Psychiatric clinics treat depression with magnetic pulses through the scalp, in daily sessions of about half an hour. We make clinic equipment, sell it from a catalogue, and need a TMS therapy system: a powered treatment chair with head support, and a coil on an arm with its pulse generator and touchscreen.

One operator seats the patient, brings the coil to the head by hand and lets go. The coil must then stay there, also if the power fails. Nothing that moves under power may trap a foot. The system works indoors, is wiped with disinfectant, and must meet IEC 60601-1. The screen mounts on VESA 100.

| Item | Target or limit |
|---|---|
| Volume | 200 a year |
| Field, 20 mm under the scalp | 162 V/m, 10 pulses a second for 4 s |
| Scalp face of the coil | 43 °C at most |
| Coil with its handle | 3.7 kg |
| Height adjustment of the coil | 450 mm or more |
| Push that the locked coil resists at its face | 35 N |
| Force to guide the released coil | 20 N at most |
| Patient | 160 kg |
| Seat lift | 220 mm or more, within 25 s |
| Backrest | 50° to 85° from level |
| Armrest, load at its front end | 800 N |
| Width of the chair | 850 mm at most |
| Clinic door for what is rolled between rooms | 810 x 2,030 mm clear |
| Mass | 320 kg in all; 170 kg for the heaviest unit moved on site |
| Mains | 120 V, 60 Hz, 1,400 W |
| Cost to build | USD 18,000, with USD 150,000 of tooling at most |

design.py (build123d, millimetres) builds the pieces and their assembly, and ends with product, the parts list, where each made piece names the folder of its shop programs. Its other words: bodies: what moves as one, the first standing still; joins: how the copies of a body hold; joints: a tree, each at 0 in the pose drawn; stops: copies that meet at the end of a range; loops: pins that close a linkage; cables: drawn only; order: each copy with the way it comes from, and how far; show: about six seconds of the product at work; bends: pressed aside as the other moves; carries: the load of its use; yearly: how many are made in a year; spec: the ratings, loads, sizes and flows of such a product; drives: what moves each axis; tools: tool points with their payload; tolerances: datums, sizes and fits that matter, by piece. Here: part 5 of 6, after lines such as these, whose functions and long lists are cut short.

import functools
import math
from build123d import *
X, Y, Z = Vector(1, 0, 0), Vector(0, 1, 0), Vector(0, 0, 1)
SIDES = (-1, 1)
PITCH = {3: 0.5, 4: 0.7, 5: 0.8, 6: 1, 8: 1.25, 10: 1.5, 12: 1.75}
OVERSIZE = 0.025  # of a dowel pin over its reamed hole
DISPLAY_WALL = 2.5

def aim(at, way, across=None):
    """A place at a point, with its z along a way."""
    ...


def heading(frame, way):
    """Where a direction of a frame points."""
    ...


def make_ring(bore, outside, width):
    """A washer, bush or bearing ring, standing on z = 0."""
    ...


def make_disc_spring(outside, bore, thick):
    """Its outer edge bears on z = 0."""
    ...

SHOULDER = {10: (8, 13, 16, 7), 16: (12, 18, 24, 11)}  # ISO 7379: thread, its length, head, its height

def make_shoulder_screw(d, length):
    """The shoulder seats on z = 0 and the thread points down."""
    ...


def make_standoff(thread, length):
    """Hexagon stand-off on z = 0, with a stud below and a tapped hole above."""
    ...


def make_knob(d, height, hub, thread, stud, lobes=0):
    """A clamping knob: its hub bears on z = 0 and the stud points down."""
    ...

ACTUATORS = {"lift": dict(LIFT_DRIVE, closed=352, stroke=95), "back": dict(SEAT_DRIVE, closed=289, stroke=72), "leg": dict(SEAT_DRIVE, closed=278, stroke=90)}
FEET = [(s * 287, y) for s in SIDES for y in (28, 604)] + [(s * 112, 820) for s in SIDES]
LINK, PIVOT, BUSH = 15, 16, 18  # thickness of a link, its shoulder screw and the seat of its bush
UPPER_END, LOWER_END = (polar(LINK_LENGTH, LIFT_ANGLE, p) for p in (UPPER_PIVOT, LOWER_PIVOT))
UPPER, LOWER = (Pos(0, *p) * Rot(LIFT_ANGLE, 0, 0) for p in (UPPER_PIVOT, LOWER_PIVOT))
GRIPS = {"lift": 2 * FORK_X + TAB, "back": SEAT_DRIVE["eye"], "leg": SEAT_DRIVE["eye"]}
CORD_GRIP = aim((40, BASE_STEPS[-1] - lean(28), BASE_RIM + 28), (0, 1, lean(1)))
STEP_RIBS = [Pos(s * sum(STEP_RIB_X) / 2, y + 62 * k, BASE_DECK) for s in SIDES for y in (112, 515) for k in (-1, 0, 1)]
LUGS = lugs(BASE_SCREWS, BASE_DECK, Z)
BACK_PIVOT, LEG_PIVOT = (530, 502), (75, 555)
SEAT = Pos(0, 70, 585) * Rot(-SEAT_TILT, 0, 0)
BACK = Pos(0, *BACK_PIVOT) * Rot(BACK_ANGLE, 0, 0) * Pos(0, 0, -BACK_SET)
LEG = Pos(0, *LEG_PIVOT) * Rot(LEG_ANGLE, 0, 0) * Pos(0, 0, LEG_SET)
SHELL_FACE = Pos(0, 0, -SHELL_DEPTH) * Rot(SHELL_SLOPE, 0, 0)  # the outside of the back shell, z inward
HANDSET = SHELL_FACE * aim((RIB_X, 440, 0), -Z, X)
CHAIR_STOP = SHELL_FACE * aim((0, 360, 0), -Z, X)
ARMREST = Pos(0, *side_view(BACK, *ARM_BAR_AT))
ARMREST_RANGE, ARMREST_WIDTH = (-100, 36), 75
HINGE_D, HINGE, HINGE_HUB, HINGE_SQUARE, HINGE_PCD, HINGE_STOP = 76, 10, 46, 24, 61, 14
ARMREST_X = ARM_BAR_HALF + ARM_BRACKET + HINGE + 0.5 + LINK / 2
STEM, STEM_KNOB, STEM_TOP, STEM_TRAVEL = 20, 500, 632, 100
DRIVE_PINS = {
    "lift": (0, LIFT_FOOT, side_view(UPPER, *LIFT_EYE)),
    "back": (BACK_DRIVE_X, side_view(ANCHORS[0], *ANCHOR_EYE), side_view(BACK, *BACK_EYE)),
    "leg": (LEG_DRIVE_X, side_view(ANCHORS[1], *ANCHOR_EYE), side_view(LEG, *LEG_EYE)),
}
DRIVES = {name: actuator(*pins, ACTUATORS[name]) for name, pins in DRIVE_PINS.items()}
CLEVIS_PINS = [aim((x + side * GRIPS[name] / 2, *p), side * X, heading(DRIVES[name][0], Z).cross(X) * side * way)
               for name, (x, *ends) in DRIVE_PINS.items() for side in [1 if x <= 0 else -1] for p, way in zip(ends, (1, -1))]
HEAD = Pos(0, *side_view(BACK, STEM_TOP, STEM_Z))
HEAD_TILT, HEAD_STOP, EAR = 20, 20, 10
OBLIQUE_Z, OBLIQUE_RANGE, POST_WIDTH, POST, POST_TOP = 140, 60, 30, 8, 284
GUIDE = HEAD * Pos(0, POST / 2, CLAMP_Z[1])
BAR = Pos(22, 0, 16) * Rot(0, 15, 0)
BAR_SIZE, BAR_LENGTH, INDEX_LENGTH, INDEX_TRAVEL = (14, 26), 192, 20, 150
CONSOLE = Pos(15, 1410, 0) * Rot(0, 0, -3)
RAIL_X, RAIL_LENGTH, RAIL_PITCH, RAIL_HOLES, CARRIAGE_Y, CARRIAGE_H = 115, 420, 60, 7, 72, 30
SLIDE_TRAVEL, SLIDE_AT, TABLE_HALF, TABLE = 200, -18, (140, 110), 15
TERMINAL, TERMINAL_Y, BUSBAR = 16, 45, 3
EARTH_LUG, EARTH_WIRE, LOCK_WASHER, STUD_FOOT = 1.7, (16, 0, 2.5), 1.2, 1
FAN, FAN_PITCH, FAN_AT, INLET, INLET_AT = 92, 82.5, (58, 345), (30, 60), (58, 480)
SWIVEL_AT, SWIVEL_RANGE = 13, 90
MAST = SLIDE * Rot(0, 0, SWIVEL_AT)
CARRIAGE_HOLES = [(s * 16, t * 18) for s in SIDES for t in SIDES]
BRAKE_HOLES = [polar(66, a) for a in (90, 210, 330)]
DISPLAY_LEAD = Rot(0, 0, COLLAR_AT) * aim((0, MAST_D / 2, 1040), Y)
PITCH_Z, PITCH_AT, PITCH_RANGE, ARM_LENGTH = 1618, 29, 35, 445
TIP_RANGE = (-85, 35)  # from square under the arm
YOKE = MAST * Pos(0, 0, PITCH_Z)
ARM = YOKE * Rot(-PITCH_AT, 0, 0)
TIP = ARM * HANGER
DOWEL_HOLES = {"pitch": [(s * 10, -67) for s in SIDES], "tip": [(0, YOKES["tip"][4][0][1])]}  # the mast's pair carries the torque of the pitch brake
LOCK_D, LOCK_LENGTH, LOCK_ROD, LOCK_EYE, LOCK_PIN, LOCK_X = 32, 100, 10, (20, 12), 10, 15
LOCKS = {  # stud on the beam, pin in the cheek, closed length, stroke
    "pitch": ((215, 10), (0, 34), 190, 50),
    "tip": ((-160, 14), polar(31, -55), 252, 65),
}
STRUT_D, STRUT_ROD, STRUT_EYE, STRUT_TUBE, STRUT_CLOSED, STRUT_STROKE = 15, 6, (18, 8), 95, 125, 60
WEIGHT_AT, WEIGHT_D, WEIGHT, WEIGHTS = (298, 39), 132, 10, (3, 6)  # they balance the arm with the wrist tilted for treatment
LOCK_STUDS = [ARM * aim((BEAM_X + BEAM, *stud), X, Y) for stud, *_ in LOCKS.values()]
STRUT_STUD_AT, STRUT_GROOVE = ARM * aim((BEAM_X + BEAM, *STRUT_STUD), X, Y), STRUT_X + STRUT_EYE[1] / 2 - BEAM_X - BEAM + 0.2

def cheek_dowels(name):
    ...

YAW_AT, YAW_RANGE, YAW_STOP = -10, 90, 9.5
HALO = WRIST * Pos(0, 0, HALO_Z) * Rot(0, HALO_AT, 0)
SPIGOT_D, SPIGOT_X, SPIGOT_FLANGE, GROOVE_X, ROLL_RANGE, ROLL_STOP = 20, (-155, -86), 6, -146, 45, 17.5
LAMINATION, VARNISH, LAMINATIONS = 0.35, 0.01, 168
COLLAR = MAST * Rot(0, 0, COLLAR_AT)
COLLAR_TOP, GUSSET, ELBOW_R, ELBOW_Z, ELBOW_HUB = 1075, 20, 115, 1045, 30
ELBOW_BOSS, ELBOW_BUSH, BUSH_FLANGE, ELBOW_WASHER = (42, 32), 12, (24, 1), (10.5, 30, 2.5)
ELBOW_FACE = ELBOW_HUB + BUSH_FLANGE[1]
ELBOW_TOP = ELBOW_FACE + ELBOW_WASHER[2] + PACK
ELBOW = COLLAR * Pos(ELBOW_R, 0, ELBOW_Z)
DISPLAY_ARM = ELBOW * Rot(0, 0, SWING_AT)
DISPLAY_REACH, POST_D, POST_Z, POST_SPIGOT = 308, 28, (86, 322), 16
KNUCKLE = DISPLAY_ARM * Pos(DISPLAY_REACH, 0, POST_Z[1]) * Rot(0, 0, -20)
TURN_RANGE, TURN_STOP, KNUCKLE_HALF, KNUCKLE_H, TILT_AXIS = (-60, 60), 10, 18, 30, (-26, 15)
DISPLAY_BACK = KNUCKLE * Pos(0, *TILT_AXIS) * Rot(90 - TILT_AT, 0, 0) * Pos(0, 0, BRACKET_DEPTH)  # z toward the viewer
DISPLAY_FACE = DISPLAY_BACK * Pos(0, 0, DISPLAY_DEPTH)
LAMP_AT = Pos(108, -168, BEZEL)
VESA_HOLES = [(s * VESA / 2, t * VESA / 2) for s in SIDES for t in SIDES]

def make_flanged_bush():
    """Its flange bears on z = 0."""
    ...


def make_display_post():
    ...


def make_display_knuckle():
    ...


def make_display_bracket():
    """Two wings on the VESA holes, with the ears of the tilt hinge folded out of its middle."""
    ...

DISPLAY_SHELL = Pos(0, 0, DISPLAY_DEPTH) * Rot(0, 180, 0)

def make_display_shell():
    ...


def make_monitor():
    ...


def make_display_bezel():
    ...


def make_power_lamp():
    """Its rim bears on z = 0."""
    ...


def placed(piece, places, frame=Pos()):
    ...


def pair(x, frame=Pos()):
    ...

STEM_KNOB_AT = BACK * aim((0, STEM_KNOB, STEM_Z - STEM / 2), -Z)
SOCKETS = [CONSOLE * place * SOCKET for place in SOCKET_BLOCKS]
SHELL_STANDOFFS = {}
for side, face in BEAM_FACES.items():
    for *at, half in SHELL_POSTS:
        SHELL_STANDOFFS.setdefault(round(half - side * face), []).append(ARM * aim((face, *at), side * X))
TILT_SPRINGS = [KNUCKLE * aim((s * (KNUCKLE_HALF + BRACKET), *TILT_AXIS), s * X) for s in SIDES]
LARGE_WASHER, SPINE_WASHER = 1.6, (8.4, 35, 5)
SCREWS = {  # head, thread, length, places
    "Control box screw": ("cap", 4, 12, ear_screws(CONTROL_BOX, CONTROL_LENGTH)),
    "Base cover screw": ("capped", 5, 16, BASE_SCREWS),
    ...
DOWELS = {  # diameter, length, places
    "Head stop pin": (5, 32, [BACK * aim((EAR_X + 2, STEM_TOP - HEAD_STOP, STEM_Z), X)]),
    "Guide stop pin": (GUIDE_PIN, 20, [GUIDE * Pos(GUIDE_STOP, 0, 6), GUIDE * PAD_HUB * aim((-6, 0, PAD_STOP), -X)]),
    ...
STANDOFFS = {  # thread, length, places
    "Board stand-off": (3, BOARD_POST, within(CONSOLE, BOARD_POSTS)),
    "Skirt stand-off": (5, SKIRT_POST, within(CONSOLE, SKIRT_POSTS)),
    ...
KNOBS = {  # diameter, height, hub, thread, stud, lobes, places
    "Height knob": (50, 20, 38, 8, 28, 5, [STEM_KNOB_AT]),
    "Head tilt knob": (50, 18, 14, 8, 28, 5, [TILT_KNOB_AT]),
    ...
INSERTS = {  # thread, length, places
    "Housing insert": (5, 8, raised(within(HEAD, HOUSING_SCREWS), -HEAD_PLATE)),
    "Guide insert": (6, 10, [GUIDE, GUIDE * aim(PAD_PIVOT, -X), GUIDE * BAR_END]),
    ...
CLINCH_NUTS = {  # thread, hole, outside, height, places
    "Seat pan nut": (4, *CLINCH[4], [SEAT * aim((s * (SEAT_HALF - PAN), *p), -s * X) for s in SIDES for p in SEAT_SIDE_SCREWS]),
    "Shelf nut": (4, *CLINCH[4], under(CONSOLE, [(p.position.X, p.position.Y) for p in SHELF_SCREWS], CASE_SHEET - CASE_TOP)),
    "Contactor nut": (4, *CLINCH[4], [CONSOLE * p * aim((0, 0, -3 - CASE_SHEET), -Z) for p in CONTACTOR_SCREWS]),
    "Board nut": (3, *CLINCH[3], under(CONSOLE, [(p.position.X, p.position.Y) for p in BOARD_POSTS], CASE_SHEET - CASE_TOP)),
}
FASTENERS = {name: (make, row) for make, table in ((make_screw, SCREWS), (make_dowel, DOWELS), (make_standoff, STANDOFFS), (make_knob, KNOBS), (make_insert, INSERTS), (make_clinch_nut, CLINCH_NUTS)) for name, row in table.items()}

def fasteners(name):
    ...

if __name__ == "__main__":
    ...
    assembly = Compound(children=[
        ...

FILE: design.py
        *placed(make_flanged_bush(), [aim((0, 0, 0), -Z), Pos(0, 0, ELBOW_HUB)], DISPLAY_ARM),  # Elbow bush
        ELBOW * Pos(0, 0, ELBOW_FACE) * make_ring(*ELBOW_WASHER),  # Elbow washer-1
        ELBOW * Pos(0, 0, ELBOW_TOP) * make_ring(6.4, 18, LARGE_WASHER),  # Elbow cap washer-1
        KNUCKLE * make_shoulder_screw(10, KNUCKLE_H),  # Display pivot screw-1
        DISPLAY_ARM * Pos(DISPLAY_REACH, 0, 0) * make_display_post(),  # Display post-1
        KNUCKLE * make_display_knuckle(),  # Display knuckle-1
        *placed(make_disc_spring(16, 8.2, 0.9), TILT_SPRINGS),  # Tilt spring
        DISPLAY_BACK * make_display_bracket(),  # Display bracket-1
        DISPLAY_BACK * DISPLAY_SHELL * make_display_shell(),  # Display shell-1
        DISPLAY_BACK * make_monitor(),  # Touchscreen-1
        DISPLAY_FACE * make_display_bezel(),  # Display bezel-1
        DISPLAY_FACE * LAMP_AT * make_power_lamp(),  # Power lamp-1
        *fasteners("Control box screw"),  # Control box screw
        *fasteners("Base cover screw"),  # Base cover screw
        *fasteners("Hatch screw"),  # Hatch screw
        *fasteners("Tower cover screw"),  # Tower cover screw
        *fasteners("Upper cover screw"),  # Upper cover screw
        *fasteners("Lower cover screw"),  # Lower cover screw
        *fasteners("Shroud screw"),  # Shroud screw
        *fasteners("Seat bolt"),  # Seat bolt
        *fasteners("Seat cushion screw"),  # Seat cushion screw
        *fasteners("Back cushion screw"),  # Back cushion screw
        *fasteners("Leg cushion screw"),  # Leg cushion screw
        *fasteners("Seat side screw"),  # Seat side screw
        *fasteners("Back shell screw"),  # Back shell screw
        *fasteners("Handset screw"),  # Handset screw
        *fasteners("Armrest hinge screw"),  # Armrest hinge screw
        *fasteners("Spine screw"),  # Spine screw
        *fasteners("Leg shell screw"),  # Leg shell screw
        *fasteners("Head plate screw"),  # Head plate screw
        *fasteners("Guide clamp screw"),  # Guide clamp screw
        *fasteners("Bar end screw"),  # Bar end screw
        *fasteners("Power unit screw"),  # Power unit screw
        *fasteners("Busbar screw"),  # Busbar screw
        *fasteners("Earth screw"),  # Earth screw
        *fasteners("Power case screw"),  # Power case screw
        *fasteners("Shelf screw"),  # Shelf screw
        *fasteners("Contactor screw"),  # Contactor screw
        *fasteners("Bridge screw"),  # Bridge screw
        *fasteners("Brake board screw"),  # Brake board screw
        *fasteners("Rail screw"),  # Rail screw
        *fasteners("Table screw"),  # Table screw
        *fasteners("Housing bolt"),  # Housing bolt
        *fasteners("Swivel brake screw"),  # Swivel brake screw
        *fasteners("Shutter screw"),  # Shutter screw
        *fasteners("Skirt screw"),  # Skirt screw
        *fasteners("Belly pan screw"),  # Belly pan screw
        *fasteners("Front cover screw"),  # Front cover screw
        *fasteners("Socket block screw"),  # Socket block screw
        *fasteners("Cover rail screw"),  # Cover rail screw
        *fasteners("Horn screw"),  # Horn screw
        *fasteners("Handle screw"),  # Handle screw
        *fasteners("Trim screw"),  # Trim screw
        *fasteners("Door screw"),  # Door screw
        *fasteners("Fan screw"),  # Fan screw
        *fasteners("Mast screw"),  # Mast screw
        *fasteners("Mast head screw"),  # Mast head screw
        *fasteners("Mast cheek screw"),  # Mast cheek screw
        *fasteners("Tip cheek screw"),  # Tip cheek screw
        *fasteners("Short weight screw"),  # Short weight screw
        *fasteners("Long weight screw"),  # Long weight screw
        *fasteners("Arm shell screw"),  # Arm shell screw
        *fasteners("Tip cap screw"),  # Tip cap screw
        *fasteners("Halo cover screw"),  # Halo cover screw
        *fasteners("Keeper screw"),  # Keeper screw
        *fasteners("Barrel bolt"),  # Barrel bolt
        *fasteners("Coil nose screw"),  # Coil nose screw
        *fasteners("Grip screw"),  # Grip screw
        *fasteners("Coil board screw"),  # Coil board screw
        *fasteners("Tilt screw"),  # Tilt screw
        *fasteners("Elbow screw"),  # Elbow screw
        *fasteners("VESA screw"),  # VESA screw
        *fasteners("Bezel screw"),  # Bezel screw
        *fasteners("Head stop pin"),  # Head stop pin
        *fasteners("Guide stop pin"),  # Guide stop pin
        *fasteners("Swivel stop pin"),  # Swivel stop pin
        *fasteners("Swivel finger"),  # Swivel finger
        *fasteners("Cheek dowel"),  # Cheek dowel
        *fasteners("Brake pin"),  # Brake pin
        *fasteners("Tip pin"),  # Tip pin
        *fasteners("Pitch stop pin"),  # Pitch stop pin
        *fasteners("Tip stop pin"),  # Tip stop pin
        *fasteners("Yaw stop pin"),  # Yaw stop pin
        *fasteners("Roll stop pin"),  # Roll stop pin
        *fasteners("Swing stop pin"),  # Swing stop pin
        *fasteners("Turn stop pin"),  # Turn stop pin
        *fasteners("Tilt stop pin"),  # Tilt stop pin
        *fasteners("Board stand-off"),  # Board stand-off
        *fasteners("Skirt stand-off"),  # Skirt stand-off
        *fasteners("Belly stand-off"),  # Belly stand-off
        *fasteners("Front stand-off"),  # Front stand-off
        *fasteners("Arm stand-off 10 mm"),  # Arm stand-off 10 mm
        *fasteners("Arm stand-off 30 mm"),  # Arm stand-off 30 mm
        *fasteners("Arm stand-off 40 mm"),  # Arm stand-off 40 mm
        *fasteners("Arm stand-off 60 mm"),  # Arm stand-off 60 mm
        *fasteners("Height knob"),  # Height knob
        *fasteners("Head tilt knob"),  # Head tilt knob
        *fasteners("Oblique knob"),  # Oblique knob
        *fasteners("Guide knob"),  # Guide knob
        *fasteners("Side pad knob"),  # Side pad knob
        *fasteners("Halo knob"),  # Halo knob
        *fasteners("Yaw knob"),  # Yaw knob
        *fasteners("Housing insert"),  # Housing insert
        *fasteners("Guide insert"),  # Guide insert
        *fasteners("Index insert"),  # Index insert
        *fasteners("Socket block insert"),  # Socket block insert
        *fasteners("Halo cover insert"),  # Halo cover insert
        *fasteners("Keypad insert"),  # Keypad insert
        *fasteners("Grip insert"),  # Grip insert
        *fasteners("Bezel insert"),  # Bezel insert
        *fasteners("Seat pan nut"),  # Seat pan nut
        *fasteners("Shelf nut"),  # Shelf nut
        *fasteners("Contactor nut"),  # Contactor nut
        *fasteners("Board nut"),  # Board nut
    ])


# ================================================================ PRODUCT
STEEL, ALUMINIUM = "mild steel S235", "aluminium 6061-T6"
WHITE, PURPLE, GREY, SLATE, CUSHION = "#e8ebf0", "#4b2f96", "#b4b8c2", "#787b88", "#aab4c2"
MADE = {  # material and finish: pieces
    (STEEL, f"{SLATE} paint"): ["Base plate", "Tower cheek", "Cover lug", "Step rib", "Service hatch", "Lift anchor", "Lift link", "Link tube", "Lift lug", "Carrier cheek", "Carrier deck", "Seat foot", "Seat cheek", "Seat pan", "Seat tube", "Seat anchor",
                                "Back rib", "Back pan", "Crank tube", "Back crank", "Stem guide", "Stem strap", "Leg rib", "Leg pan", "Leg crank",
                                "Chassis", "Castor boss", "Ballast bar", "Front post", "Rear post", "Post cap", "Rail deck", "Buffer tab", "Front plate", "Door sill"],
    (STEEL, f"{WHITE} paint"): ["Upper lift cover", "Cover lip", "Lower lift cover", "Carrier shroud", "Left rear door", "Right rear door", "Mast", "Display bracket"],
    (STEEL, f"{CUSHION} paint"): ["Armrest bracket", "Armrest spine", "Armrest plate"],
    ("structural steel S355", f"{SLATE} paint"): ["Armrest bar"],
    (STEEL, "zinc steel"): ["Power case", "Contactor bridge", "Cover rail", "Rear cover rail", "Counterweight"],
    ("steel C45", "chrome"): ["Spindle", "Mast ring"],
    ("steel C45", "blackened steel"): ["Pitch shaft", "Tip shaft", "Brake stud", "Spring stud", "Elbow pin"],
    ("stainless steel 303", "stainless steel"): ["Coil spigot"],
    ("electrical steel M270-35A", "steel"): ["Core lamination"],
    ("copper", "copper"): ["Busbar"],
    ("phosphor bronze", "bronze"): ["Yaw hub"],
    (ALUMINIUM, "aluminium"): ["Head stem", "Head ear", "Head plate", "Oblique boss", "Oblique post", "Slide table", "Bearing housing", "Bearing spacer", "Mast head", "Mast cheek", "Beam", "Tip cheek", "Tip block", "Halo block", "Halo keeper", "Halo ring", "Coil barrel", "Display knuckle"],
    (ALUMINIUM, f"{WHITE} paint"): ["Left horn", "Right horn", "Display collar", "Display gusset", "Elbow boss", "Display post"],
    ("aluminium A356", f"{WHITE} paint"): ["Display arm"],
    (ALUMINIUM, f"{PURPLE} paint"): ["Handle bar", "Shutter"],
    ("ABS", f"{SLATE} plastic"): ["Base cover", "Tower cover"],
    ("ABS", f"{WHITE} plastic"): ["Left seat side", "Right seat side", "Back shell", "Leg shell"],
    ("ABS", f"{PURPLE} plastic"): ["Head housing"],
    ("ABS V0", f"{WHITE} plastic"): ["Left flank", "Right flank", "Top cover", "Left arm shell", "Right arm shell", "Display shell", "Display bezel"],
    ("ABS V0", f"{GREY} plastic"): ["Base skirt"],
    ("ABS V0", f"{PURPLE} plastic"): ["Belly pan", "Front cover", "Socket panel", "Top trim", "Socket block"],
    ("PA12", f"{WHITE} paint"): ["Guide bar", "Side pad arm", "Front coil shell", "Rear coil shell"],
    ("PA12", f"{PURPLE} paint"): ["Mid-plane mark", "Guide clamp", "Coil index", "Tip cap", "Halo cover", "Coil keypad"],
    ("silicone", f"{WHITE} plastic"): ["Key mat"],
    ("plywood", "plywood"): ["Seat board", "Back board", "Calf board", "Heel board"],
    ("foam", "#e4dcc0 plastic"): ["Seat foam", "Back foam", "Calf foam", "Heel foam", "Head foam"],
    ("foam", f"{CUSHION} plastic"): ["Left armrest", "Right armrest", "Side pad"],
    ("leather", f"{CUSHION} plastic"): ["Seat upholstery", "Back upholstery", "Calf upholstery", "Heel upholstery", "Head upholstery"],
    ("FR4", "green plastic"): ["Brake board", "Coil board"],
}


def thread(male, d, start, end, at=(0, 0), pitch=None):
    return {"male": male, "d": d, "pitch": pitch or PITCH[d], "from": [*at, start], "to": [*at, end]}


def bought(name, finish, material=None, grams=None, *threads):
    entry = {"bought": name, "finish": finish, "material": material, "grams": grams, "threads": list(threads)}
    return {key: value for key, value in entry.items() if value}


def unit_entries(name, part, unit, finishes, materials, grams):
    """The fixed and the moving part of a bought unit."""
    return {piece: bought(unit, *row) for piece, *row in zip((name, f"{name} {part}"), finishes, materials, grams)}


def actuator_entries(name, rating, *grams):
    unit = f"linear actuator 24 V {rating}, closed {ACTUATORS[name]['closed']}, stroke {ACTUATORS[name]['stroke']}, 5 mm/s, self-locking, with limit switches and Hall counter"
    return unit_entries(f"{name.title()} actuator", "rod", unit, ("grey plastic", "stainless steel"), ("aluminium", "stainless steel"), grams)


def lock_entries(name, *grams):
    unit = f"wrap-spring rod lock brake, released by a solenoid 24 V 20 W, holds 2000 N, rod {LOCK_ROD}, closed {LOCKS[name][2]}, stroke {LOCKS[name][3]}"
    return unit_entries(f"{name.title()} brake", "rod", unit, ("blackened steel", "steel"), ("steel", "steel"), grams)


STANDARD = {"cap": "ISO4762 M", "button": "ISO7380 M", "sunk": "ISO10642 M", "pan": "TAPPING "}
CASTOR, GUIDEWAY = "locking twin-brake castor 125 mm, M12 stem, 100 kg", "profile rail guide size 20 x 420 with two carriages"
SWIVEL_UNIT = "spring-applied brake 24 V 30 W, 32 N m"
HINGE_UNIT = "ratchet hinge for armrests 76 x 10, 600 N m, steps of 3 degrees, releasing, with a detent when folded, square drive 24"
CARRIAGE_THREADS = [thread(False, 5, CARRIAGE_H, CARRIAGE_H - 7, p) for p in CARRIAGE_HOLES]
TERMINAL_THREADS = [thread(False, 8, 130 + TERMINAL, 130, (0, s * TERMINAL_Y)) for s in SIDES]
KNOB_COLOURS = {"Oblique knob": PURPLE, "Side pad knob": PURPLE, "Guide knob": "#e0a098"}
BOUGHT = {
    # Screws that go into metal are set with medium thread lock, but for the earth screws and those that bear on a plastic cover
    **{name: {"bought": f"{STANDARD[head]}{d}x{length}", "finish": "zinc steel"} for name, (head, d, length, _) in SCREWS.items() if head in STANDARD},
    **{name: {"bought": f"INSERT M{d}x{length}"} for name, (d, length, _) in INSERTS.items()},
    **{name: bought(f"hardened and ground dowel pin {d} x {length}, {OVERSIZE} oversize, steel", "steel", "steel") for name, (d, length, _) in DOWELS.items()},
    **{name: {"bought": f"CLINCH M{d}"} for name, (d, *_) in CLINCH_NUTS.items()},
    **{name: bought(f"hexagon stand-off M{d} x {length}, male-female", "zinc steel", "steel", None, thread(True, d, 0, -1.6 * d), thread(False, d, length, length - min(2.4 * d, length - 2))) for name, (d, length, _) in STANDOFFS.items()},
    **{name: bought(f"clamping knob {d} with stud M{m} x {stud}", f"{KNOB_COLOURS.get(name, 'black')} plastic", "PA6", d, thread(True, m, 0, -stud)) for name, (d, _, _, m, stud, *_) in KNOBS.items()},
    "Base cover screw": bought("screw M5 x 16 with snap-on cover cap 18", f"{GREY} plastic", "steel", 4, thread(True, 5, 0, -16)),
    "Levelling foot": bought("levelling foot 50, M10 x 30, with lock nut", "black rubber", "steel", 90, thread(True, 10, 0, 30)),
    "Chair control box": bought("actuator control box 120 V to 24 V 250 W, three channels, fused, with stop loop and safety edge input", "grey plastic", "ABS", 1900),
    "Handset": bought("handset 5 V, eight keys, with holder and coiled cord", f"{WHITE} plastic", "ABS", 220),
    "Pivot bush": bought("wrapped composite bush 16 x 18 x 15", "bronze", "bronze"),
    "Pivot screw": bought("shoulder screw 16 x 16, M12, 12.9", "blackened steel", "steel", None, thread(True, 12, 0, -SHOULDER[16][1])),
    "Pivot lock nut": {"bought": "ISO4035 M12", "finish": "zinc steel"},
    "Armrest hinge": bought(HINGE_UNIT, "zinc steel", "steel", 230),
    **{f"{hand} hinge hub": bought(HINGE_UNIT, "zinc steel", "steel", 150, thread(False, 8, HINGE + LINK - 0.5, HINGE + LINK - 17.5)) for hand in ("Right", "Left")},
    "Spine washer": bought("hardened shaft end washer 8.4 x 35 x 5", "blackened steel", "steel"),
    "Yaw screw": bought("shoulder screw 10 x 30, M8, ISO 7379, 12.9, with locking patch", "blackened steel", "steel", None, thread(True, 8, 0, -SHOULDER[10][1])),
    "Yaw washer": bought("bronze thrust washer 10 x 20.5 x 1", "bronze", "bronze"),
    "Display pivot screw": bought("shoulder screw 10 x 30, M8, ISO 7379, 12.9, with locking patch", "blackened steel", "steel", None, thread(True, 8, 0, -SHOULDER[10][1])),
    **actuator_entries("lift", "7.5 A, 10 kN", 3090, 1130),
    **actuator_entries("back", "4 A, 6 kN", 1350, 480),
    **actuator_entries("leg", "4 A, 6 kN", 1350, 480),
    "Safety edge": bought("pressure-sensitive safety edge 8 x 15, normally closed, 24 V, self-adhesive", f"{WHITE} plastic", "rubber", 70),
    "Link safety edge": bought("pressure-sensitive safety edge 12 x 12, 250 long, normally closed, 24 V, self-adhesive", "black rubber", "rubber", 35),

    "Heel safety edge": bought("pressure-sensitive safety edge 12 x 30 with foot, 500 long, normally closed, 24 V, self-adhesive", f"{SLATE} plastic", "rubber", 150),
    "Cable clip": bought("self-adhesive cable clip 18 x 18 for cable 3", "black plastic", "PA6", 1),
    "Loop clip": bought("self-adhesive flat cable clip 38 x 25, opening 20 x 6, for 105 C", "black plastic", "PA6", 3),
    "Stop button": bought("emergency stop button 22 mm, latching mushroom 40, two normally closed contacts 24 V 10 A", "#c0281e plastic", "PA6", 45, thread(True, 22, 0, -14, pitch=1)),
    "Button nut": bought("panel nut M22 x 1", "black plastic", "PA6", None, thread(False, 22, 0, 5, pitch=1)),
    "Lift pin": bought("grooved clevis pin 12 x 50, hardened", "zinc steel", "steel"),
    "Lift clip": {"bought": "DIN6799 10"},
    "Harness bush": bought("rubber cable bush for a 40 mm hole, bore 34, 19 long", "black rubber", "rubber"),
    "Rosette": bought("toothed locking rosette 32 x 8.2, 60 teeth, with two pegs", "stainless steel", "stainless steel"),
    "Clevis pin": bought("grooved clevis pin 10 x 33, hardened", "zinc steel", "steel"),
    "Clevis clip": {"bought": "DIN6799 8"},
    **{name: bought("large washer ISO 7093 M6", "stainless steel", "stainless steel") for name in ("Bar end washer", "Elbow cap washer")},
    "Elbow washer": bought("large washer ISO 7093 M10", "stainless steel", "stainless steel"),
    "Elbow bush": bought("wrapped composite flanged bush 16 x 18 x 12, flange 24", "bronze", "bronze"),
    "Index screw": bought("knurled thumb screw M4 x 10", "stainless steel", "stainless steel", None, thread(True, 4, 0, 10)),
    "Drag screw": bought("knurled thumb screw M5 x 16", "stainless steel", "stainless steel", None, thread(True, 5, 0, 16)),
    "Release pin": bought("index plunger M8 x 1, pin 4, with pull knob", "stainless steel", "stainless steel", 20, thread(True, 8, 0, -10, pitch=1)),
    "Castor head": bought(CASTOR, "zinc steel", "steel", 150, thread(True, 12, 0, 25)),
    "Castor fork": bought(CASTOR, f"{WHITE} plastic", "PA6", 400),
    "Castor wheel": bought(CASTOR, f"{GREY} plastic", "PA6", 180),
    "Castor tyre": bought(CASTOR, "#5c6068 plastic", "PA6", 150),
    "Transformer": bought("medical isolating transformer 120 V to 120 V 1500 VA with thermal fuse", "black paint", "steel", 15000),
    "Pulse capacitor": bought("film pulse capacitor 50 uF 2200 V with bleed resistor", "aluminium", "aluminium", 2600, *TERMINAL_THREADS),
    "Thyristor stack": bought("thyristor and return diode 2400 V 5 kA pulse on heat sink, with gate driver", "aluminium", "aluminium", 3200, *TERMINAL_THREADS),
    "Capacitor charger": bought("capacitor charging supply 120 V to 1700 V 1000 W with dump relay and interlock input", "zinc steel", "steel", 1800),
    "Charger protector": bought("charger protection network: series resistor 330 ohm 100 W and shunt diode 4 kV 10 A", "aluminium", "aluminium", 220),
    "Socket contactor": bought("two-pole high-voltage contactor 2 kV 100 A, 5 kA pulse, normally open, suppressed coil 24 V 4 W, with auxiliary contact and screw terminals on top", "black plastic", "PBT", 380),
    "Processor module": bought("fanless computer 24 V 40 W with LVDS, serial and I/O", "aluminium", "aluminium", 2200),
    "Power supply": bought("enclosed medical power supply 120 V to 24 V 240 W", "aluminium", "aluminium", 750),
    "Signal isolator": bought("medical serial isolator 5 kV, two means of patient protection, with floating supply 24 V to 5 V 1 W", "black plastic", "ABS", 60),
    "Pulse socket": bought("high-current panel socket 2 kV with interlock contact, M30", f"{GREY} plastic", "PA6", 60, thread(True, 30, 0, -14, pitch=1.5), thread(False, 24, 16, 2, pitch=1.5)),
    "Pulse socket nut": bought("panel nut M30 x 1.5", "black plastic", "PA6", None, thread(False, 30, 0, 5, pitch=1.5)),
    "Pulse plug": bought("high-current cable plug 2 kV, screw locking", f"{WHITE} plastic", "PA6", 90, thread(True, 24, 3, 16, pitch=1.5)),
    "Socket cap": bought("screw-in protective cap for the pulse socket, M24", f"{PURPLE} plastic", "PA6", 15, thread(True, 24, 4, 16, pitch=1.5)),
    "Cable boot": bought("bend relief boot for cable 14", f"{PURPLE} plastic", "rubber"),
    "Coil boot": bought("strain relief bush with bend relief for cable 14, groove 18 x 12, collar 24", f"{PURPLE} plastic", "rubber"),
    "Signal socket": bought("circular panel socket M16, 8 poles, with plug", "stainless steel", "brass", 30, thread(True, 16, 0, -14, pitch=1)),
    "Panel nut": bought("panel nut M16 x 1", "brass", "brass", None, thread(False, 16, 0, 4, pitch=1)),
    "Cord grip": bought("cable gland M16 x 1 for cord 8", "grey plastic", "PA6", 8, thread(True, 16, 0, -12, pitch=1)),
    "Mains plug": bought("hospital-grade mains plug NEMA 5-15, 125 V 15 A", "grey plastic", "PVC", 45),
    "Cable lug": bought("crimp cable lug 25 mm2, M8", "tin", "copper"),
    "Earth lug": bought("bare ring terminal 4 mm2, M5", "tin", "copper"),
    "Earth stud": bought("flanged weld stud M5 x 12, ISO 13918, copper-plated", "copper", "steel", None, thread(True, 5, STUD_FOOT, 12)),
    "Earth lock washer": bought("spring lock washer M5, DIN 127 B, 5.1 x 9.2 x 1.2", "zinc steel", "spring steel"),
    "Earth nut": {"bought": "ISO4032 M5", "finish": "zinc steel"},
    "Grommet": bought("rubber cable bush for a 12 mm hole, bore 8, 11 long", "black rubber", "rubber"),
    "Slot seal": bought("split lip seal strip 80 x 2, silicone, self-adhesive", f"{PURPLE} plastic", "silicone"),
    "Horn sleeve": bought("spacer sleeve 6.4 x 12 x 3", "zinc steel", "steel"),
    "Fan": bought("fan 92 x 25, 24 V 3 W", "black plastic", "PBT", 100, *[thread(False, 4, 0, -25, (s * FAN_PITCH / 2, t * FAN_PITCH / 2)) for s in SIDES for t in SIDES]),
    "Mains inlet": bought("snap-in IEC inlet 120 V 15 A with filter and fuses", "black plastic", "PA6", 90),
    "Master breaker": bought("snap-in two-pole circuit breaker switch 120 V 15 A with reset button", "black plastic", "PA6", 70),
    "Rail": bought(GUIDEWAY, "steel", "steel", 930),
    "Carriage": bought(GUIDEWAY, "steel", "steel", 300, *CARRIAGE_THREADS),
    "Rail brake": bought("spring-applied rail clamp 24 V 12 W, size 20, 400 N", "blackened steel", "steel", 550, *CARRIAGE_THREADS),
    "Slide buffer": bought("rubber buffer 25 x 20 with stud M6 x 18", "black rubber", "steel", 20, thread(True, 6, 0, -18)),
    **{f"{joint} bearing {ring}": {"bought": f"BEARING {size}"} for joint, size in (("Swivel", 6205), ("Pitch", 6004), ("Tip", 6804)) for ring in ("outer", "inner")},
    "Swivel brake": bought(SWIVEL_UNIT, "blackened steel", "steel", 4250, *[thread(False, 5, 0, 11, p) for p in BRAKE_HOLES]),
    "Swivel brake rotor": bought(SWIVEL_UNIT, "steel", "steel", 750),
    **lock_entries("pitch", 480, 125),
    **lock_entries("tip", 480, 160),
    **unit_entries("Tip gas spring", "rod", f"friction gas spring with eyes 6/15, stroke {STRUT_STROKE}, length {STRUT_CLOSED + STRUT_STROKE}, 150 N, friction 130 N", ("black paint", "chrome"), ("steel", "steel"), (60, 35)),
    "Brake clip": {"bought": "DIN6799 8"},
    "Spindle circlip": bought("shaft circlip DIN 471 25 x 1.2, groove 23.9 x 1.3", "blackened steel", "spring steel") | {"flexible": True},
    "Spindle key": bought("parallel key DIN 6885 A 8 x 7 x 25", "steel", "steel"),
    # With their faces greased, the wrist's yaw and the display's two upright pivots drag by 1.5 to 3 N m. A pack is pressed by 1.05, and by 0.55 at the worst tolerances.
    "Pivot spring": bought("pack of three disc springs in series, DIN 2093 B, 20 x 10.2 x 0.8, 750 N", "blackened steel", "spring steel"),
    "Tilt spring": bought("disc spring DIN 2093 A, 16 x 8.2 x 0.9, 1010 N", "blackened steel", "spring steel"),
    **{f"{side} halo liner": bought("bronze-backed composite sliding strip 15 x 0.5, friction 0.1", "bronze", "bronze") for side in ("Outer", "Inner")},
    "Winding": bought("insulated copper litz wire 10 mm2, five turns over 5 kV polyimide tape", "copper", "copper", 125),
    "Potting": bought("heat-conducting epoxy potting resin, 20 kV/mm", "black plastic", "epoxy", 180),
    "Thermistor": bought("NTC thermistor 10k, sleeved for 5 kV, with two leads", "black plastic", "epoxy"),
    "Thermal cut-out": bought("miniature bimetal thermal switch, normally closed, opens at 40 C within 3 C, 24 V 1 A, sleeved for 5 kV, with two leads", "black plastic", "PBT", 1),
    "Sheet contact": bought("sealed spring-pin connector, two poles 5 V 1 A, stroke 1.2, IP67, with flange", "black plastic", "PBT", 1),
    "Sensing sheet": bought("self-adhesive membrane contact sensor 5 V, 0.9 thick, single use", f"{WHITE} plastic", "PET", 8) | {"flexible": True},
    "Seated switch": bought("miniature plunger switch M5 x 0.5, normally open, 24 V 50 mA", "stainless steel", "stainless steel", 3, thread(True, 5, -0.5, -18, pitch=0.5)),
    "Brake button": bought("self-adhesive membrane switch 58 x 20, 24 V", f"{PURPLE} plastic", "PC", 3),
    "Power lamp": bought("panel lamp for a 5 mm hole, green LED 24 V 10 mA, with two leads", "#35c08a plastic", "PC", 1),
    "Touchscreen": bought("15 inch open-frame touch monitor 24 V 18 W with speaker, VESA 100", "#a8bcd4 plastic", "aluminium", 1900, *[thread(False, 4, DISPLAY_WALL, DISPLAY_WALL + 10, p) for p in VESA_HOLES]),
}

# ---------------------------------------------------------------- order of assembly; each step also says what body a piece is on, and how it is joined
BODIES, JOINS = {"chair": []}, []


def xyz(vector):
    return [round(v, 6) for v in vector]


def copies(name, *numbers):
    return [f"{name}-{k}" for k in numbers]


def put(body, names, way=None, travel=80, path=None, **joins):
    names = [name if name[0] == "@" or name[-1].isdigit() else f"{name}-1" for name in ([names] if isinstance(names, str) else names)]
    for name, on in zip(names, [body] * len(names) if isinstance(body, str) else body or ()):
        BODIES.setdefault(on, []).append(name)
    JOINS.extend([name, other, how] for how, others in joins.items() for name in names for other in ([others] if isinstance(others, str) else others))
    return {"put": names, **({"path": [xyz(move) for move in path]} if path else {"from": xyz(way), "travel": travel} if way else {})}


def group(name, *steps):
    return {"group": name, "steps": list(steps)}


def fit(name, way=None, travel=80, path=None):
    return put(None, f"@{name}", way, travel, path)


def fix(body, name, *numbers, way=1, then=(), **joins):
    """Screws, pins, stand-offs or knobs go in along their axes, one step for each direction."""
    make, (*sizes, places) = FASTENERS[name]
    length = sizes[2] + sizes[4] if make is make_knob else 2 * sizes[0] if make is make_standoff else sizes[-1]
    ways = {}
    for k in numbers or range(1, len(places) + 1):
        ways.setdefault(tuple(xyz(heading(places[k - 1], Z) * way)), []).append(f"{name}-{k}")
    return [put(body, names, Vector(along), length + 2, then and [Vector(along) * (length + 2), *then], **joins) for along, names in ways.items()]


def with_inserts(body, name, *inserts, only=()):
    return group(name, put(body, name), *[step for insert in inserts for step in fix(body, insert, *only, press=f"{name}-1")])


def sideways(body, name, first, travel, frame=Pos(), **joins):
    """A right and a left copy, each from its own side."""
    return [put(body, f"{name}-{first + k}", heading(frame, s * X), travel, **{how: others[k] for how, others in joins.items()}) for k, s in enumerate(SIDES)]


def pinned(body, number):
    place = CLEVIS_PINS[number - 1]
    kind, k, grip = ("Lift", number, GRIPS["lift"]) if number < 3 else ("Clevis", number - 2, GRIPS["back"])
    through_cheek = [heading(place, Z) * 109, Z * 80] if number == 1 else None
    return [put(body, f"{kind} pin-{k}", heading(place, Z), grip + 7, through_cheek), put(body, f"{kind} clip-{k}", heading(place, -Y), 18)]


def pivoted(body, first):
    """A shoulder screw from each side, locked by a thin nut inside its cheek."""
    return [*sideways(body, "Pivot screw", first, 36), *[put(body, f"Pivot lock nut-{first + k}", -s * X, 10) for k, s in enumerate(SIDES)]]


def cushion(body, name, frame):
    up = heading(frame, Z)
    return group(f"{name} cushion", put(body, f"{name} board"), put(body, f"{name} foam", up, 20, glue=f"{name} board-1"), put(body, f"{name} upholstery", up, 100, glue=f"{name} foam-1"))


def lift_arm(body, first, tube):
    links = copies("Lift link", first, first + 1)
    return [put(body, f"Link tube-{tube}"), *sideways(body, "Lift link", first, 20, weld=[f"Link tube-{tube}"] * 2)], [step for k in (first, first + 4) for step in sideways(body, "Pivot bush", k, 20, press=links)]


def chair_order():
    seat_y, seat_z, back_y, back_z, leg_y, leg_z = (heading(frame, way) for frame in (SEAT, BACK, LEG) for way in (Y, Z))
    upper, upper_bushes = lift_arm("upper link", 1, 1)
    lower, lower_bushes = lift_arm("lower link", 3, 2)
    seat_cheeks, back_ribs, leg_ribs = (copies(name, 1, 2) for name in ("Seat cheek", "Back rib", "Leg rib"))
    return [
        put("chair", "Base plate"),
        put("chair", copies("Tower cheek", 1, 2) + copies("Cover lug", *range(1, len(LUGS) + 1)) + copies("Lift anchor", 1, 2) + copies("Step rib", *range(1, len(STEP_RIBS) + 1)), Z, 20, weld="Base plate-1"),
        put("chair", copies("Levelling foot", *range(1, len(FEET) + 1)), -Z, 32),
        put("chair", "Earth lug-6", Z), put("chair", "Earth lock washer-6", Z), *fix("chair", "Earth screw", 4),
        group("base cover", put("chair", "Base cover"), put("chair", "Cord grip", heading(CORD_GRIP, Z), 15), put("chair", "Panel nut-3", heading(CORD_GRIP, -Z), 10)),
        fit("base cover", Z, 260), *fix("chair", "Base cover screw"), put("chair", "Mains plug", Z),
        put(["lift case", "lift rod"], ["Lift actuator", "Lift actuator rod"], Z, 250), *pinned("lift case", 1),
        group("lower link", *lower, *lower_bushes, put("lower link", "Lower lift cover", heading(LOWER, -Z), 120), *fix("lower link", "Lower cover screw"),
              put("lower link", copies("Link safety edge", 1, 2), heading(LOWER, -Z), 10, glue="Lower lift cover-1"),
              *[put("lower link", f"Cable clip-{k + 1}", heading(LOWER, -Z), 20, glue=f"Lift link-{k + 2}") for k in (1, 2)]),
        fit("lower link", Y, 500), *pivoted("chair", 3),
        group("upper link", *upper, put("upper link", copies("Lift lug", 1, 2), heading(UPPER, -Y - Z), 40, weld="Link tube-1"), *upper_bushes),
        fit("upper link", Z, 120), *pivoted("chair", 1), *pinned("lift rod", 2),
        group("upper cover", put("upper link", "Upper lift cover"), put("upper link", "Cover lip", heading(UPPER, Z), 20, weld="Upper lift cover-1"), put("upper link", "Signal socket-2", heading(UPPER, Z), 20), put("upper link", "Panel nut-2", heading(UPPER, -Z), 15)),
        fit("upper cover", heading(UPPER, Z)), *fix("upper link", "Upper cover screw"),
        group("carrier", put("seat", "Carrier deck"), put("seat", copies("Carrier cheek", 1, 2), -Z, 20, weld="Carrier deck-1")),
        fit("carrier", Y, 320), *pivoted("seat", 5), *pivoted("seat", 7),
        group("shroud", put("seat", "Carrier shroud"), put("seat", "Safety edge", -Z, 20, glue="Carrier shroud-1"), put("seat", "Cable clip", -Y, 20, glue="Carrier shroud-1")),
        fit("shroud", Y, 200), *fix("seat", "Shroud screw"),
        put("chair", "Tower cover", -Y, 260), *fix("chair", "Tower cover screw"),
        group("seat frame",
              put("seat", "Seat foot"), put("seat", seat_cheeks, Z, 20, weld="Seat foot-1"), put("seat", copies("Seat tube", 1, 2), seat_z, weld=seat_cheeks),
              put("seat", "Seat anchor-1", seat_y - seat_z, 30, weld="Seat tube-1"), put("seat", "Seat anchor-2", -seat_y - seat_z, 30, weld="Seat tube-2"),
              group("pan", put("seat", "Seat pan", weld=seat_cheeks), *fix("seat", "Seat pan nut", press="Seat pan-1")), fit("pan", seat_z)),
        fit("seat frame", Z), *fix("seat", "Seat bolt"), put("seat", "Harness bush", Z, 22, press="Seat foot-1"),
        put(["back case", "back rod"], ["Back actuator", "Back actuator rod"], path=[heading(DRIVES["back"][0], Z) * 35, -Z * 42, Y * 600]), *pinned("back case", 3),
        put(["leg case", "leg rod"], ["Leg actuator", "Leg actuator rod"], path=[heading(DRIVES["leg"][0], Z) * 35, -Z * 25, -Y * 600]), *pinned("leg case", 5),
        put("chair", "Chair control box", Z), *fix("chair", "Control box screw"), put("chair", "Service hatch", Z, 20), *fix("chair", "Hatch screw"),
        group("backrest",
              put("back", "Back pan"), put("back", back_ribs + ["Stem guide"] + copies("Cover lug", len(LUGS) + 1, len(LUGS) + 2), -back_z, 150, weld="Back pan-1"), put("back", "Stem strap", -back_z, 20, weld="Stem guide-1"), put("back", "Crank tube-1", -back_y, weld=back_ribs),
              put("back", "Back crank", back_z - back_y, 30, weld="Crank tube-1"), put("back", "Armrest bar", X, 520, weld=back_ribs),
              *sideways("back", "Armrest bracket", 1, 20, weld=["Armrest bar-1"] * 2), *sideways("back", "Pivot bush", 9, 20, press=back_ribs)),
        fit("backrest", Y, 200), *pivoted("seat", 9), *pinned("back rod", 4),
        group("leg rest",
              put("leg", "Leg pan"), put("leg", leg_ribs, -leg_z, 20, weld="Leg pan-1"), put("leg", "Crank tube-2", -leg_z, weld=leg_ribs),
              put("leg", "Leg crank", leg_y - leg_z, 30, weld="Crank tube-2"), *sideways("leg", "Pivot bush", 11, 20, press=leg_ribs),
              cushion("leg", "Calf", LEG), cushion("leg", "Heel", LEG), put(None, "@Calf cushion", leg_z), put(None, "@Heel cushion", leg_z), *fix("leg", "Leg cushion screw"),
              put("leg", "Heel safety edge", -leg_z, 15, glue="Leg pan-1"), put("leg", "Leg shell", -leg_z), *fix("leg", "Leg shell screw")),
        fit("leg rest", -Y, 200), *pivoted("seat", 11), *pinned("leg rod", 6),
        cushion("seat", "Seat", SEAT), fit("Seat cushion", seat_z), *fix("seat", "Seat cushion screw", 1, 2, then=[-seat_z * 45, -X * 300]), *fix("seat", "Seat cushion screw", 3, 4, then=[-seat_z * 45, X * 300]),
        put("seat", "Left seat side", X, 90), put("seat", "Right seat side", -X, 90), *fix("seat", "Seat side screw"),
        cushion("back", "Back", BACK), fit("Back cushion", back_z + back_y), *fix("back", "Back cushion screw"),
        put("stem", "Head stem", back_y, 200), *fix("stem", "Head stop pin", press="Head stem-1"),
        group("back shell", put("back", "Back shell"), put("back", "Stop button-1", heading(BACK * CHAIR_STOP, Z), 40), put("back", "Button nut-1", heading(BACK * CHAIR_STOP, -Z), 40)),
        fit("back shell", heading(BACK * SHELL_FACE, -Z), 130), *fix("back", "Back shell screw"), *fix("back", "Height knob"),
        put("back", "Handset", heading(BACK * HANDSET, Z)), *fix("back", "Handset screw"),
        *[step for k, (s, hand) in enumerate(zip(SIDES, ("Right", "Left")), 1) for step in (
            put(["back", f"{hand.lower()} armrest"], [f"Armrest hinge-{k}", f"{hand} hinge hub"], s * X, 20), *fix("back", "Armrest hinge screw", *range(6 * k - 5, 6 * k + 1)),
            group(f"{hand} spine", put(f"{hand.lower()} armrest", f"Armrest spine-{k}"), put(f"{hand.lower()} armrest", f"Armrest plate-{k}", s * X, 20, weld=f"Armrest spine-{k}")),
            fit(f"{hand} spine", s * X, 30), put(f"{hand.lower()} armrest", f"Spine washer-{k}", s * X, 10), *fix(f"{hand.lower()} armrest", "Spine screw", k),
            put(f"{hand.lower()} armrest", f"{hand} armrest", s * X, 70, glue=[f"Armrest spine-{k}", f"Armrest plate-{k}"]))],
        group("headrest", with_inserts("head", "Head housing", "Housing insert"),
              put("head", "Head plate"), put("head", ["Head ear", "Oblique boss"], Y), put(None, "@Head housing", Y, 100), *fix("head", "Head plate screw"),
              put("head", "Mid-plane mark", Z, 20, glue="Head housing-1"),
              put("head", "Head foam", -Y, glue="Head plate-1"), put("head", "Head upholstery", -Y, 110, glue="Head foam-1"), put("head", "Rosette-2", -X, 10, glue="Head ear-1")),
        put("stem", "Rosette-1", X, 10, glue="Head stem-1"), fit("headrest", X, 100), *fix("stem", "Head tilt knob"),
        put("oblique", "Oblique post", Z, 110), *fix("head", "Oblique knob"),
        with_inserts("oblique", "Guide clamp", "Guide insert", only=[1]), fit("Guide clamp", Z, 30), *fix("oblique", "Guide clamp screw"), *fix("oblique", "Guide stop pin", 1, glue="Guide clamp-1"),
        with_inserts("guide", "Guide bar", "Guide insert", only=[2, 3]), fit("Guide bar", Z, 30), *fix("oblique", "Guide knob"), *fix("guide", "Guide stop pin", 2, glue="Guide bar-1"),
        with_inserts("index", "Coil index", "Index insert"), fit("Coil index", heading(GUIDE * BAR, X), 30), put("index", "Index screw", Y, 12),
        put("guide", "Bar end washer", heading(GUIDE * BAR, X), 10), *fix("guide", "Bar end screw"),
        put("side pad", "Side pad arm", -X, 30), put("side pad", "Side pad", X, 10, glue="Side pad arm-1"), *fix("guide", "Side pad knob"),
    ]


def yoke(name, title, body, frame, block_name, number):
    """The rod lock goes on its stud; a cheek with its bearing comes from each side, the block joins the cheeks, and a pin ties the rod to one."""
    across = heading(frame, X)
    cheek = "Mast cheek" if name == "pitch" else "Tip cheek"
    steps = [put("arm", f"Brake stud-{number}", across, 20, press="Beam-1"), put([f"{name} lock", f"{name} lock rod"], [f"{title} brake", f"{title} brake rod"], across, 50),
             put("arm", f"Brake clip-{number}", heading(LOCK_STUDS[number - 1], -Y), 18)]
    for k, s in enumerate(SIDES, 1):
        steps += [group(f"{cheek} {k}", put(body, f"{cheek}-{k}"), put([body, "arm"], [f"{title} bearing outer-{k}", f"{title} bearing inner-{k}"], -s * across, 20)), fit(f"{cheek} {k}", s * across, 30)]
        JOINS.extend([[f"{title} bearing outer-{k}", f"{cheek}-{k}", "press"], [f"{title} bearing inner-{k}", f"{title} shaft-1", "press"]])
    first, count = 1 if name == "pitch" else 1 + len(cheek_dowels("pitch")), len(DOWEL_HOLES[name])
    dowels = [step for k in (1, 2) for step in fix(body, "Cheek dowel", *range(first + (k - 1) * count, first + k * count), press=[f"{cheek}-{k}", f"{block_name}-1"])]
    return [*steps, put(body, block_name, heading(frame, -Z), 40), *dowels, *fix(body, f"{cheek} screw"), *fix(body, "Brake pin" if name == "pitch" else "Tip pin", press=f"{cheek}-2")]


def console_order():
    right, rear, mast_y, across = heading(CONSOLE, X), heading(CONSOLE, Y), heading(MAST, Y), heading(ARM, X)
    posts = copies("Front post", 1, 2) + copies("Rear post", 1, 2)
    halo_x, halo_y, halo_z = (heading(HALO, way) for way in (X, Y, Z))
    cores, shells = copies("Core lamination", *range(1, LAMINATIONS + 1)), ["Front coil shell-1", "Rear coil shell-1"]
    JOINS.extend([*[[f"Swivel bearing outer-{k}", "Bearing housing-1", "press"] for k in (1, 2)], ["Swivel bearing inner-1", "Spindle-1", "glue"], ["Swivel bearing inner-2", "Spindle-1", "press"]])
    return [
        put("console", "Chassis"), put("console", copies("Castor boss", 1, 2, 3, 4) + copies("Ballast bar", 1, 2), -Z, 20, weld="Chassis-1"), put("console", posts, Z, 20, weld="Chassis-1"),
        put("console", "Rail deck", Z, 280, weld=posts), put("console", "Front plate", -rear, 20, weld=posts[:2]), put("console", copies("Buffer tab", 1, 2), Z, 20, weld="Rail deck-1"),
        put("console", copies("Door sill", 1, 2), rear, 20, weld=posts[2:]), *[put("console", f"Post cap-{k}", Z, 20, weld=post) for k, post in enumerate(posts, 1)],
        *fix("console", "Belly stand-off"), put("console", "Belly pan", -Z, 200), *fix("console", "Belly pan screw"),
        *[put(["console", f"castor {k}", f"wheel {k}", f"wheel {k}"], [f"Castor {part}-{k}" for part in ("head", "fork", "wheel", "tyre")], -Z, 30) for k in range(1, 5)],
        put("console", ["Transformer", "Pulse capacitor", "Thyristor stack", "Capacitor charger"], path=[Z * 10, right * 300]), *fix("console", "Power unit screw", then=[Z * 200, right * 400]),
        put("console", ["Busbar", *copies("Cable lug", 1, 2)], path=[Z * 10, right * 300]), *fix("console", "Busbar screw"),
        group("bridge", put("console", "Contactor bridge"), *fix("console", "Contactor nut", press="Contactor bridge-1"),
              put("console", ["Charger protector", *copies("Socket contactor", 1, 2)], Z, 20), *fix("console", "Contactor screw")),
        fit("bridge", path=[Z * 70, right * 300]), *fix("console", "Bridge screw", then=[Z * 200, right * 400]),
        # The pulse leads are made fast and tested here, from above
        group("case", put("console", "Power case"), *fix("console", "Shelf nut", press="Power case-1"), *fix("console", "Board nut", press="Power case-1")),
        fit("case", path=[Z * 205, right * 300]), *fix("console", "Power case screw", then=[Z * 220, right * 400]),
        *[put("console", copies(name, 1, 2, 3), path=[Z * 10, rear * 100]) for name in ("Earth lug", "Earth lock washer")], *fix("console", "Earth screw", 1, 2, 3, then=[rear * 100]),
        put("console", ["Processor module", "Power supply", "Signal isolator"], path=[Z * 10, right * 300]), *fix("console", "Shelf screw", then=[Z * 80, right * 400]),
        *fix("console", "Board stand-off"), put("console", "Brake board", path=[Z * 10, right * 200]), *fix("console", "Brake board screw", then=[Z * 80, right * 400]),
        *fix("console", "Skirt stand-off"), put("console", "Base skirt", Z, 760), *fix("console", "Skirt screw"),
        put("console", copies("Rail", 1, 2), Z, 280), *fix("console", "Rail screw"),
        *[put("slide", names, path=[rear * (RAIL_LENGTH / 2 + 32.5 - SLIDE_AT - y), Z * 280]) for names, y in ((copies("Carriage", 1, 3), -CARRIAGE_Y), ("Rail brake", 0), (copies("Carriage", 2, 4), CARRIAGE_Y))],
        *[put("console", f"Slide buffer-{k}", -s * rear, 20) for k, s in enumerate(SIDES, 1)],
        group("swivel",
              # The upper bearing is pressed onto the spindle by its inner ring, then into the housing by its outer; the lower seat slides in with retaining compound
              put("slide", "Bearing housing"), put(["slide", "mast"], ["Swivel bearing outer-1", "Swivel bearing inner-1"], -Z, 20), put("slide", "Bearing spacer", Z, 170),
              group("spindle", put("mast", "Spindle"), put(["slide", "mast"], ["Swivel bearing outer-2", "Swivel bearing inner-2"], -Z, 240)), fit("spindle", Z, 250),
              put("slide", "Shutter", Z, 180), *fix("slide", "Shutter screw"), *fix("slide", "Swivel stop pin", press="Bearing housing-1"),
              put("mast", "Spindle circlip", -Z, 70), put("mast", "Spindle key", mast_y, 10, press="Spindle-1"), *fix("mast", "Swivel finger", press="Spindle-1"),
              put("slide", "Slide table", -Z), *fix("slide", "Housing bolt"), put(["slide", "mast"], ["Swivel brake", "Swivel brake rotor"], -Z), *fix("slide", "Swivel brake screw")),
        fit("swivel", Z, 320), *fix("slide", "Table screw"),
        put("console", "Loop clip-1", path=[Z * 10, right * 300], glue="Processor module-1"), put("slide", "Loop clip-2", path=[-Z * 10, right * 300], glue="Swivel brake-1"),
        group("trim", put("console", "Top trim"), put("console", "Slot seal", -Z, 20, glue="Top trim-1")), fit("trim", Z, 280), *fix("console", "Trim screw"), put("console", "Top cover", Z, 180, glue="Top trim-1"),
        *[step for k, (s, hand) in enumerate(zip(SIDES, ("Right", "Left"))) for step in (
            group(f"{hand} side", put("console", f"{hand} flank"), put("console", [f"Cover rail-{k + 1}", f"Rear cover rail-{k + 1}"], -s * right, glue=f"{hand} flank-1"),
                  put("console", copies("Horn sleeve", *range(4 * k + 1, 4 * k + 5)), s * right, 10), put("console", f"{hand} horn", s * right, 20), *fix("console", "Horn screw", *range(4 * k + 1, 4 * k + 5))),
            fit(f"{hand} side", s * right, 150))],
        *fix("console", "Cover rail screw"), put("console", "Handle bar", Z), *fix("console", "Handle screw"),
        *fix("console", "Front stand-off"),
        group("front",
              put("console", "Front cover"), put("console", "Socket panel", -rear, 10), put("console", "Signal socket", -rear, 20), put("console", "Panel nut-1", rear, 15),
              *[step for k, place in enumerate(SOCKETS, 1) for step in (
                  group(f"socket {k}", put("console", f"Socket block-{k}"), *fix("console", "Socket block insert", 2 * k - 1, 2 * k, press=f"Socket block-{k}"),
                        put("console", f"Pulse socket-{k}", heading(place, Z), 20), put("console", f"Pulse socket nut-{k}", heading(place, -Z), 40)),
                  fit(f"socket {k}", -rear, 20))], *fix("console", "Socket block screw")),
        fit("front", -rear), *fix("console", "Front cover screw"),
        *[step for k, (door, unit) in enumerate((("Right rear door-1", "Mains inlet"), ("Left rear door-1", "Master breaker")), 1) for step in (
            group(f"door {k}", put("console", door), put("console", f"Earth stud-{k}", -rear, 10, weld=door), put("console", f"Fan-{k}", -rear, 30), *fix("console", "Fan screw", 2 * k - 1, 2 * k), put("console", unit, rear, 35, snap=door),
                  *([put("console", "Stop button-2", rear, 40), put("console", "Button nut-2", -rear, 40)] if k == 2 else []),
                  *[put("console", name, -rear, 12) for name in (f"Earth lug-{k + 3}", f"Earth lock washer-{k + 3}", f"Earth nut-{k}")]),
            fit(f"door {k}", rear, 200))], *fix("console", "Door screw"),
        put("mast", "Mast ring", Z, 70), put("mast", "Mast", Z, 100),
        group("collar", put("mast", "Display collar"), put("mast", "Display gusset", heading(COLLAR, X), 20, weld="Display collar-1"), put("mast", "Elbow boss", heading(COLLAR, X), 20, weld="Display gusset-1"),
              put("mast", "Elbow pin", -Z, 75, press="Elbow boss-1"), *fix("mast", "Swing stop pin", press="Elbow boss-1")),
        fit("collar", Z, 580), *fix("mast", "Mast screw"), put("mast", "Grommet", heading(MAST * DISPLAY_LEAD, Z), 15, press="Display collar-1"),
        group("arm",
              put("arm", "Beam"), *fix("arm", "Pitch stop pin", press="Beam-1"), *fix("arm", "Tip stop pin", press="Beam-1"),
              put("arm", ["Pitch shaft", "Tip shaft"], -across, 70, press="Beam-1"),
              put("arm", "Spring stud", across, 20, press="Beam-1"), put(["gas spring", "gas spring rod"], ["Tip gas spring", "Tip gas spring rod"], across, 50), put("arm", "Brake clip-3", heading(STRUT_STUD_AT, -Y), 18),
              *yoke("pitch", "Pitch", "mast", YOKE, "Mast head", 1), *yoke("tip", "Tip", "tip", TIP, "Tip block", 2),
              put("tip", "Yaw hub", -Z, 10), *fix("tip", "Yaw stop pin", press=["Tip block-1", "Yaw hub-1"])),
        fit("arm", Z), *fix("mast", "Mast head screw"),
        *[put("arm", f"Counterweight-{k}", across * (1 if k > WEIGHTS[0] else -1), 20) for k in range(1, sum(WEIGHTS) + 1)], *fix("arm", "Short weight screw"), *fix("arm", "Long weight screw"),
        put("tip", "Tip cap", heading(TIP, -Y), 120), *fix("tip", "Tip cap screw"),
        put("wrist", "Halo block", -Z, 25), put("wrist", "Yaw washer", -Z, 70), put("tip", "Pivot spring-1", -Z, 70), put("tip", "Yaw screw", -Z, 90),
        put("wrist", ["Outer halo liner", "Inner halo liner"], -halo_y, 30, glue="Halo block-1"),
        group("halo", put("halo", "Halo ring"), put("halo", "Coil barrel", -halo_z, 20), *fix("halo", "Barrel bolt"), *fix("halo", "Roll stop pin", press="Coil barrel-1")),
        fit("halo", -halo_y, 40), put("wrist", "Halo keeper", -halo_y, 20), *fix("wrist", "Keeper screw"),
        with_inserts("wrist", "Halo cover", "Halo cover insert"), fit("Halo cover", -halo_y, 30), *fix("wrist", "Halo cover screw", then=[halo_y * 30, halo_x * 300]), *fix("wrist", "Halo knob"), *fix("wrist", "Yaw knob"),
        *[step for length in SHELL_STANDOFFS for step in fix("arm", f"Arm stand-off {length} mm")],
        put("arm", "Left arm shell", across), put("arm", "Right arm shell", -across), *fix("arm", "Arm shell screw"),
        group("coil",
              group("core", put("coil", cores[0]), *[put("coil", name, halo_y, 10, glue=before) for before, name in zip(cores, cores[1:])],
                    {**put("coil", copies("Winding", 1, 2), glue=cores[0]), "in_place": "wound"}),
              put("coil", shells[0], glue=cores[0]), *fix("coil", "Grip insert", press=shells[0]), put("coil", ["Thermistor-1", "Thermal cut-out"], halo_y, 40, glue=shells[0]), fit("core", halo_y, 60),
              group("spigot", put("coil", "Coil spigot"), put("coil", "Seated switch", halo_x, 45)), fit("spigot", halo_y, 30), put("coil", "Coil boot", halo_y, 30, clamp=shells),
              group("rear shell", put("coil", shells[1], glue=shells[0]), put("coil", ["Thermistor-2", "Sheet contact"], -halo_y, 45, glue=shells[1])), fit("rear shell", halo_y, 80),
              *fix("coil", "Coil nose screw"), *fix("coil", "Grip screw"),
              {**put("coil", "Potting", glue=shells), "in_place": "poured"},
              put("coil", "Sensing sheet", -halo_z, 60, glue=shells),
              put("coil", "Brake button-1", halo_z, 10, glue=shells), put("coil", "Brake button-2", -halo_z, 10, glue=shells),
              group("keypad", put("coil", "Coil keypad", glue=shells), *fix("coil", "Keypad insert", press="Coil keypad-1"), put("coil", "Key mat", -halo_z, 25, press="Coil keypad-1"),
                    put("coil", "Coil board", -halo_z, 15), *fix("coil", "Coil board screw")), fit("keypad", halo_z, 15)),
        fit("coil", halo_x, 40), put("halo", "Release pin", halo_y, 15), put("halo", "Drag screw", halo_z, 15),
        put("console", "Socket cap", heading(SOCKETS[0], Z), 20), put("console", "Pulse plug", heading(SOCKETS[1], Z), 20), put("console", "Cable boot-1", heading(SOCKETS[1], Z), 10, glue="Pulse plug-1"),
        group("display arm", put("swing", "Display arm"), *[put("swing", f"Elbow bush-{k}", s * Z, 15, press="Display arm-1") for k, s in enumerate(SIDES, 1)],
              put("swing", "Display post", Z, 30, press="Display arm-1"), *fix("swing", "Turn stop pin", press="Display post-1")),
        fit("display arm", Z, 42), *[put("mast", name, Z, 15) for name in ("Elbow washer", "Pivot spring-2", "Elbow cap washer")], *fix("mast", "Elbow screw"),
        put("knuckle", "Display knuckle", Z, 15), put("swing", "Pivot spring-3", Z, 20), put("swing", "Display pivot screw", Z, 50),
        group("display",
              group("screen", put("display", "Display bezel"), *fix("display", "Bezel insert", press="Display bezel-1"), put("display", "Power lamp", heading(DISPLAY_BACK, Z), 16, glue="Display bezel-1"),
                    put("display", "Touchscreen", heading(DISPLAY_BACK, -Z), 20), *fix("display", "Bezel screw")),
              put("display", "Display shell"), fit("screen", heading(DISPLAY_BACK, Z), 40), put("display", "Display bracket", heading(DISPLAY_BACK, -Z), 20), *fix("display", "VESA screw")),
        fit("display", heading(KNUCKLE, -Y)), *fix("knuckle", "Tilt stop pin", press="Display knuckle-1"), *sideways("knuckle", "Tilt spring", 1, 10, KNUCKLE), *fix("knuckle", "Tilt screw"),
    ]


ORDER = [*chair_order(), group("console", *console_order()), fit("console", Y, 600)]


# ---------------------------------------------------------------- joints
def joint(name, on, moves, frame, axis, span=None, kind="hinge", **more):
    return {"name": name, "type": kind, "on": on, "moves": moves, "at": xyz(frame.position), "axis": xyz(heading(frame, axis)), **({"range": list(span)} if span else {}), **more}


def stops(name, span, *between):
    return [{"joint": name, "at": at, "between": list(pair)} for at, pair in zip(span, between * 2)]


def stroke(name):
    """How far an actuator's rod runs to its two end switches."""
    out = math.dist(*DRIVE_PINS[name][1:]) - ACTUATORS[name]["closed"]
    return round(-out, 1), round(ACTUATORS[name]["stroke"] - out, 1)


def rod_stroke(case, pin, frame, span):
    """How far the rod of a lock or gas spring runs while its yoke turns against the beam."""
    return sorted(round(((frame * Rot(angle, 0, 0) * frame.inverse() * pin).position - case.position).length - (pin.position - case.position).length, 2) for angle in span)


SPANS = {
    "head height": (0, STEM_TRAVEL), "head tilt": (-HEAD_TILT, HEAD_TILT), "oblique guide": (-OBLIQUE_RANGE, OBLIQUE_RANGE), "coil index": (-INDEX_TRAVEL, 0),
    "A1 slide": (-SLIDE_TRAVEL / 2 - SLIDE_AT, SLIDE_TRAVEL / 2 - SLIDE_AT), "A2 swivel": (-SWIVEL_RANGE - SWIVEL_AT, SWIVEL_RANGE - SWIVEL_AT),
    "A3 pitch": (PITCH_AT - PITCH_RANGE, PITCH_AT + PITCH_RANGE), "A4 tip": tuple(a - PITCH_AT for a in TIP_RANGE),
    "W1 yaw": (-YAW_RANGE - YAW_AT, YAW_RANGE - YAW_AT), "W3 roll": (-ROLL_RANGE, ROLL_RANGE),
}
PITCH_AFTER = {"A4 tip": -75, "A1 slide": 118}
# No interlock sets the order that "after" gives: the operator moves the coil or the guide aside first
JOINTS = [
    joint("lift arm", "chair", "upper link", UPPER, X), joint("lift link", "chair", "lower link", LOWER, X), joint("seat level", "upper link", "seat", Pos(0, *UPPER_END), X),
    joint("backrest", "seat", "back", Pos(0, *BACK_PIVOT), X), joint("leg rest", "seat", "leg", Pos(0, *LEG_PIVOT), X),
    *[joint(f"{name} actuator pin", on, f"{name} case", DRIVES[name][0], X) for name, on in (("lift", "chair"), ("back", "seat"), ("leg", "seat"))],
    *[joint(name, f"{name} case", f"{name} rod", DRIVES[name][0], Z, stroke(name), "slide") for name in DRIVES],
    *[joint(f"{hand} armrest", "back", f"{hand} armrest", place, X, ARMREST_RANGE, holds_by=[f"Armrest hinge-{k}", f"{hand.title()} hinge hub-1"]) for k, hand, place in zip((1, 2), ("right", "left"), pair(ARMREST_X, ARMREST))],
    joint("head height", "back", "stem", STEM_KNOB_AT, heading(STEM_KNOB_AT.inverse() * BACK, Y), SPANS["head height"], "slide", holds_by=["Height knob-1", "Head stem-1"]),
    joint("head tilt", "stem", "head", HEAD, X, SPANS["head tilt"], holds_by=["Rosette-1", "Rosette-2"], after={"head height": 40}),
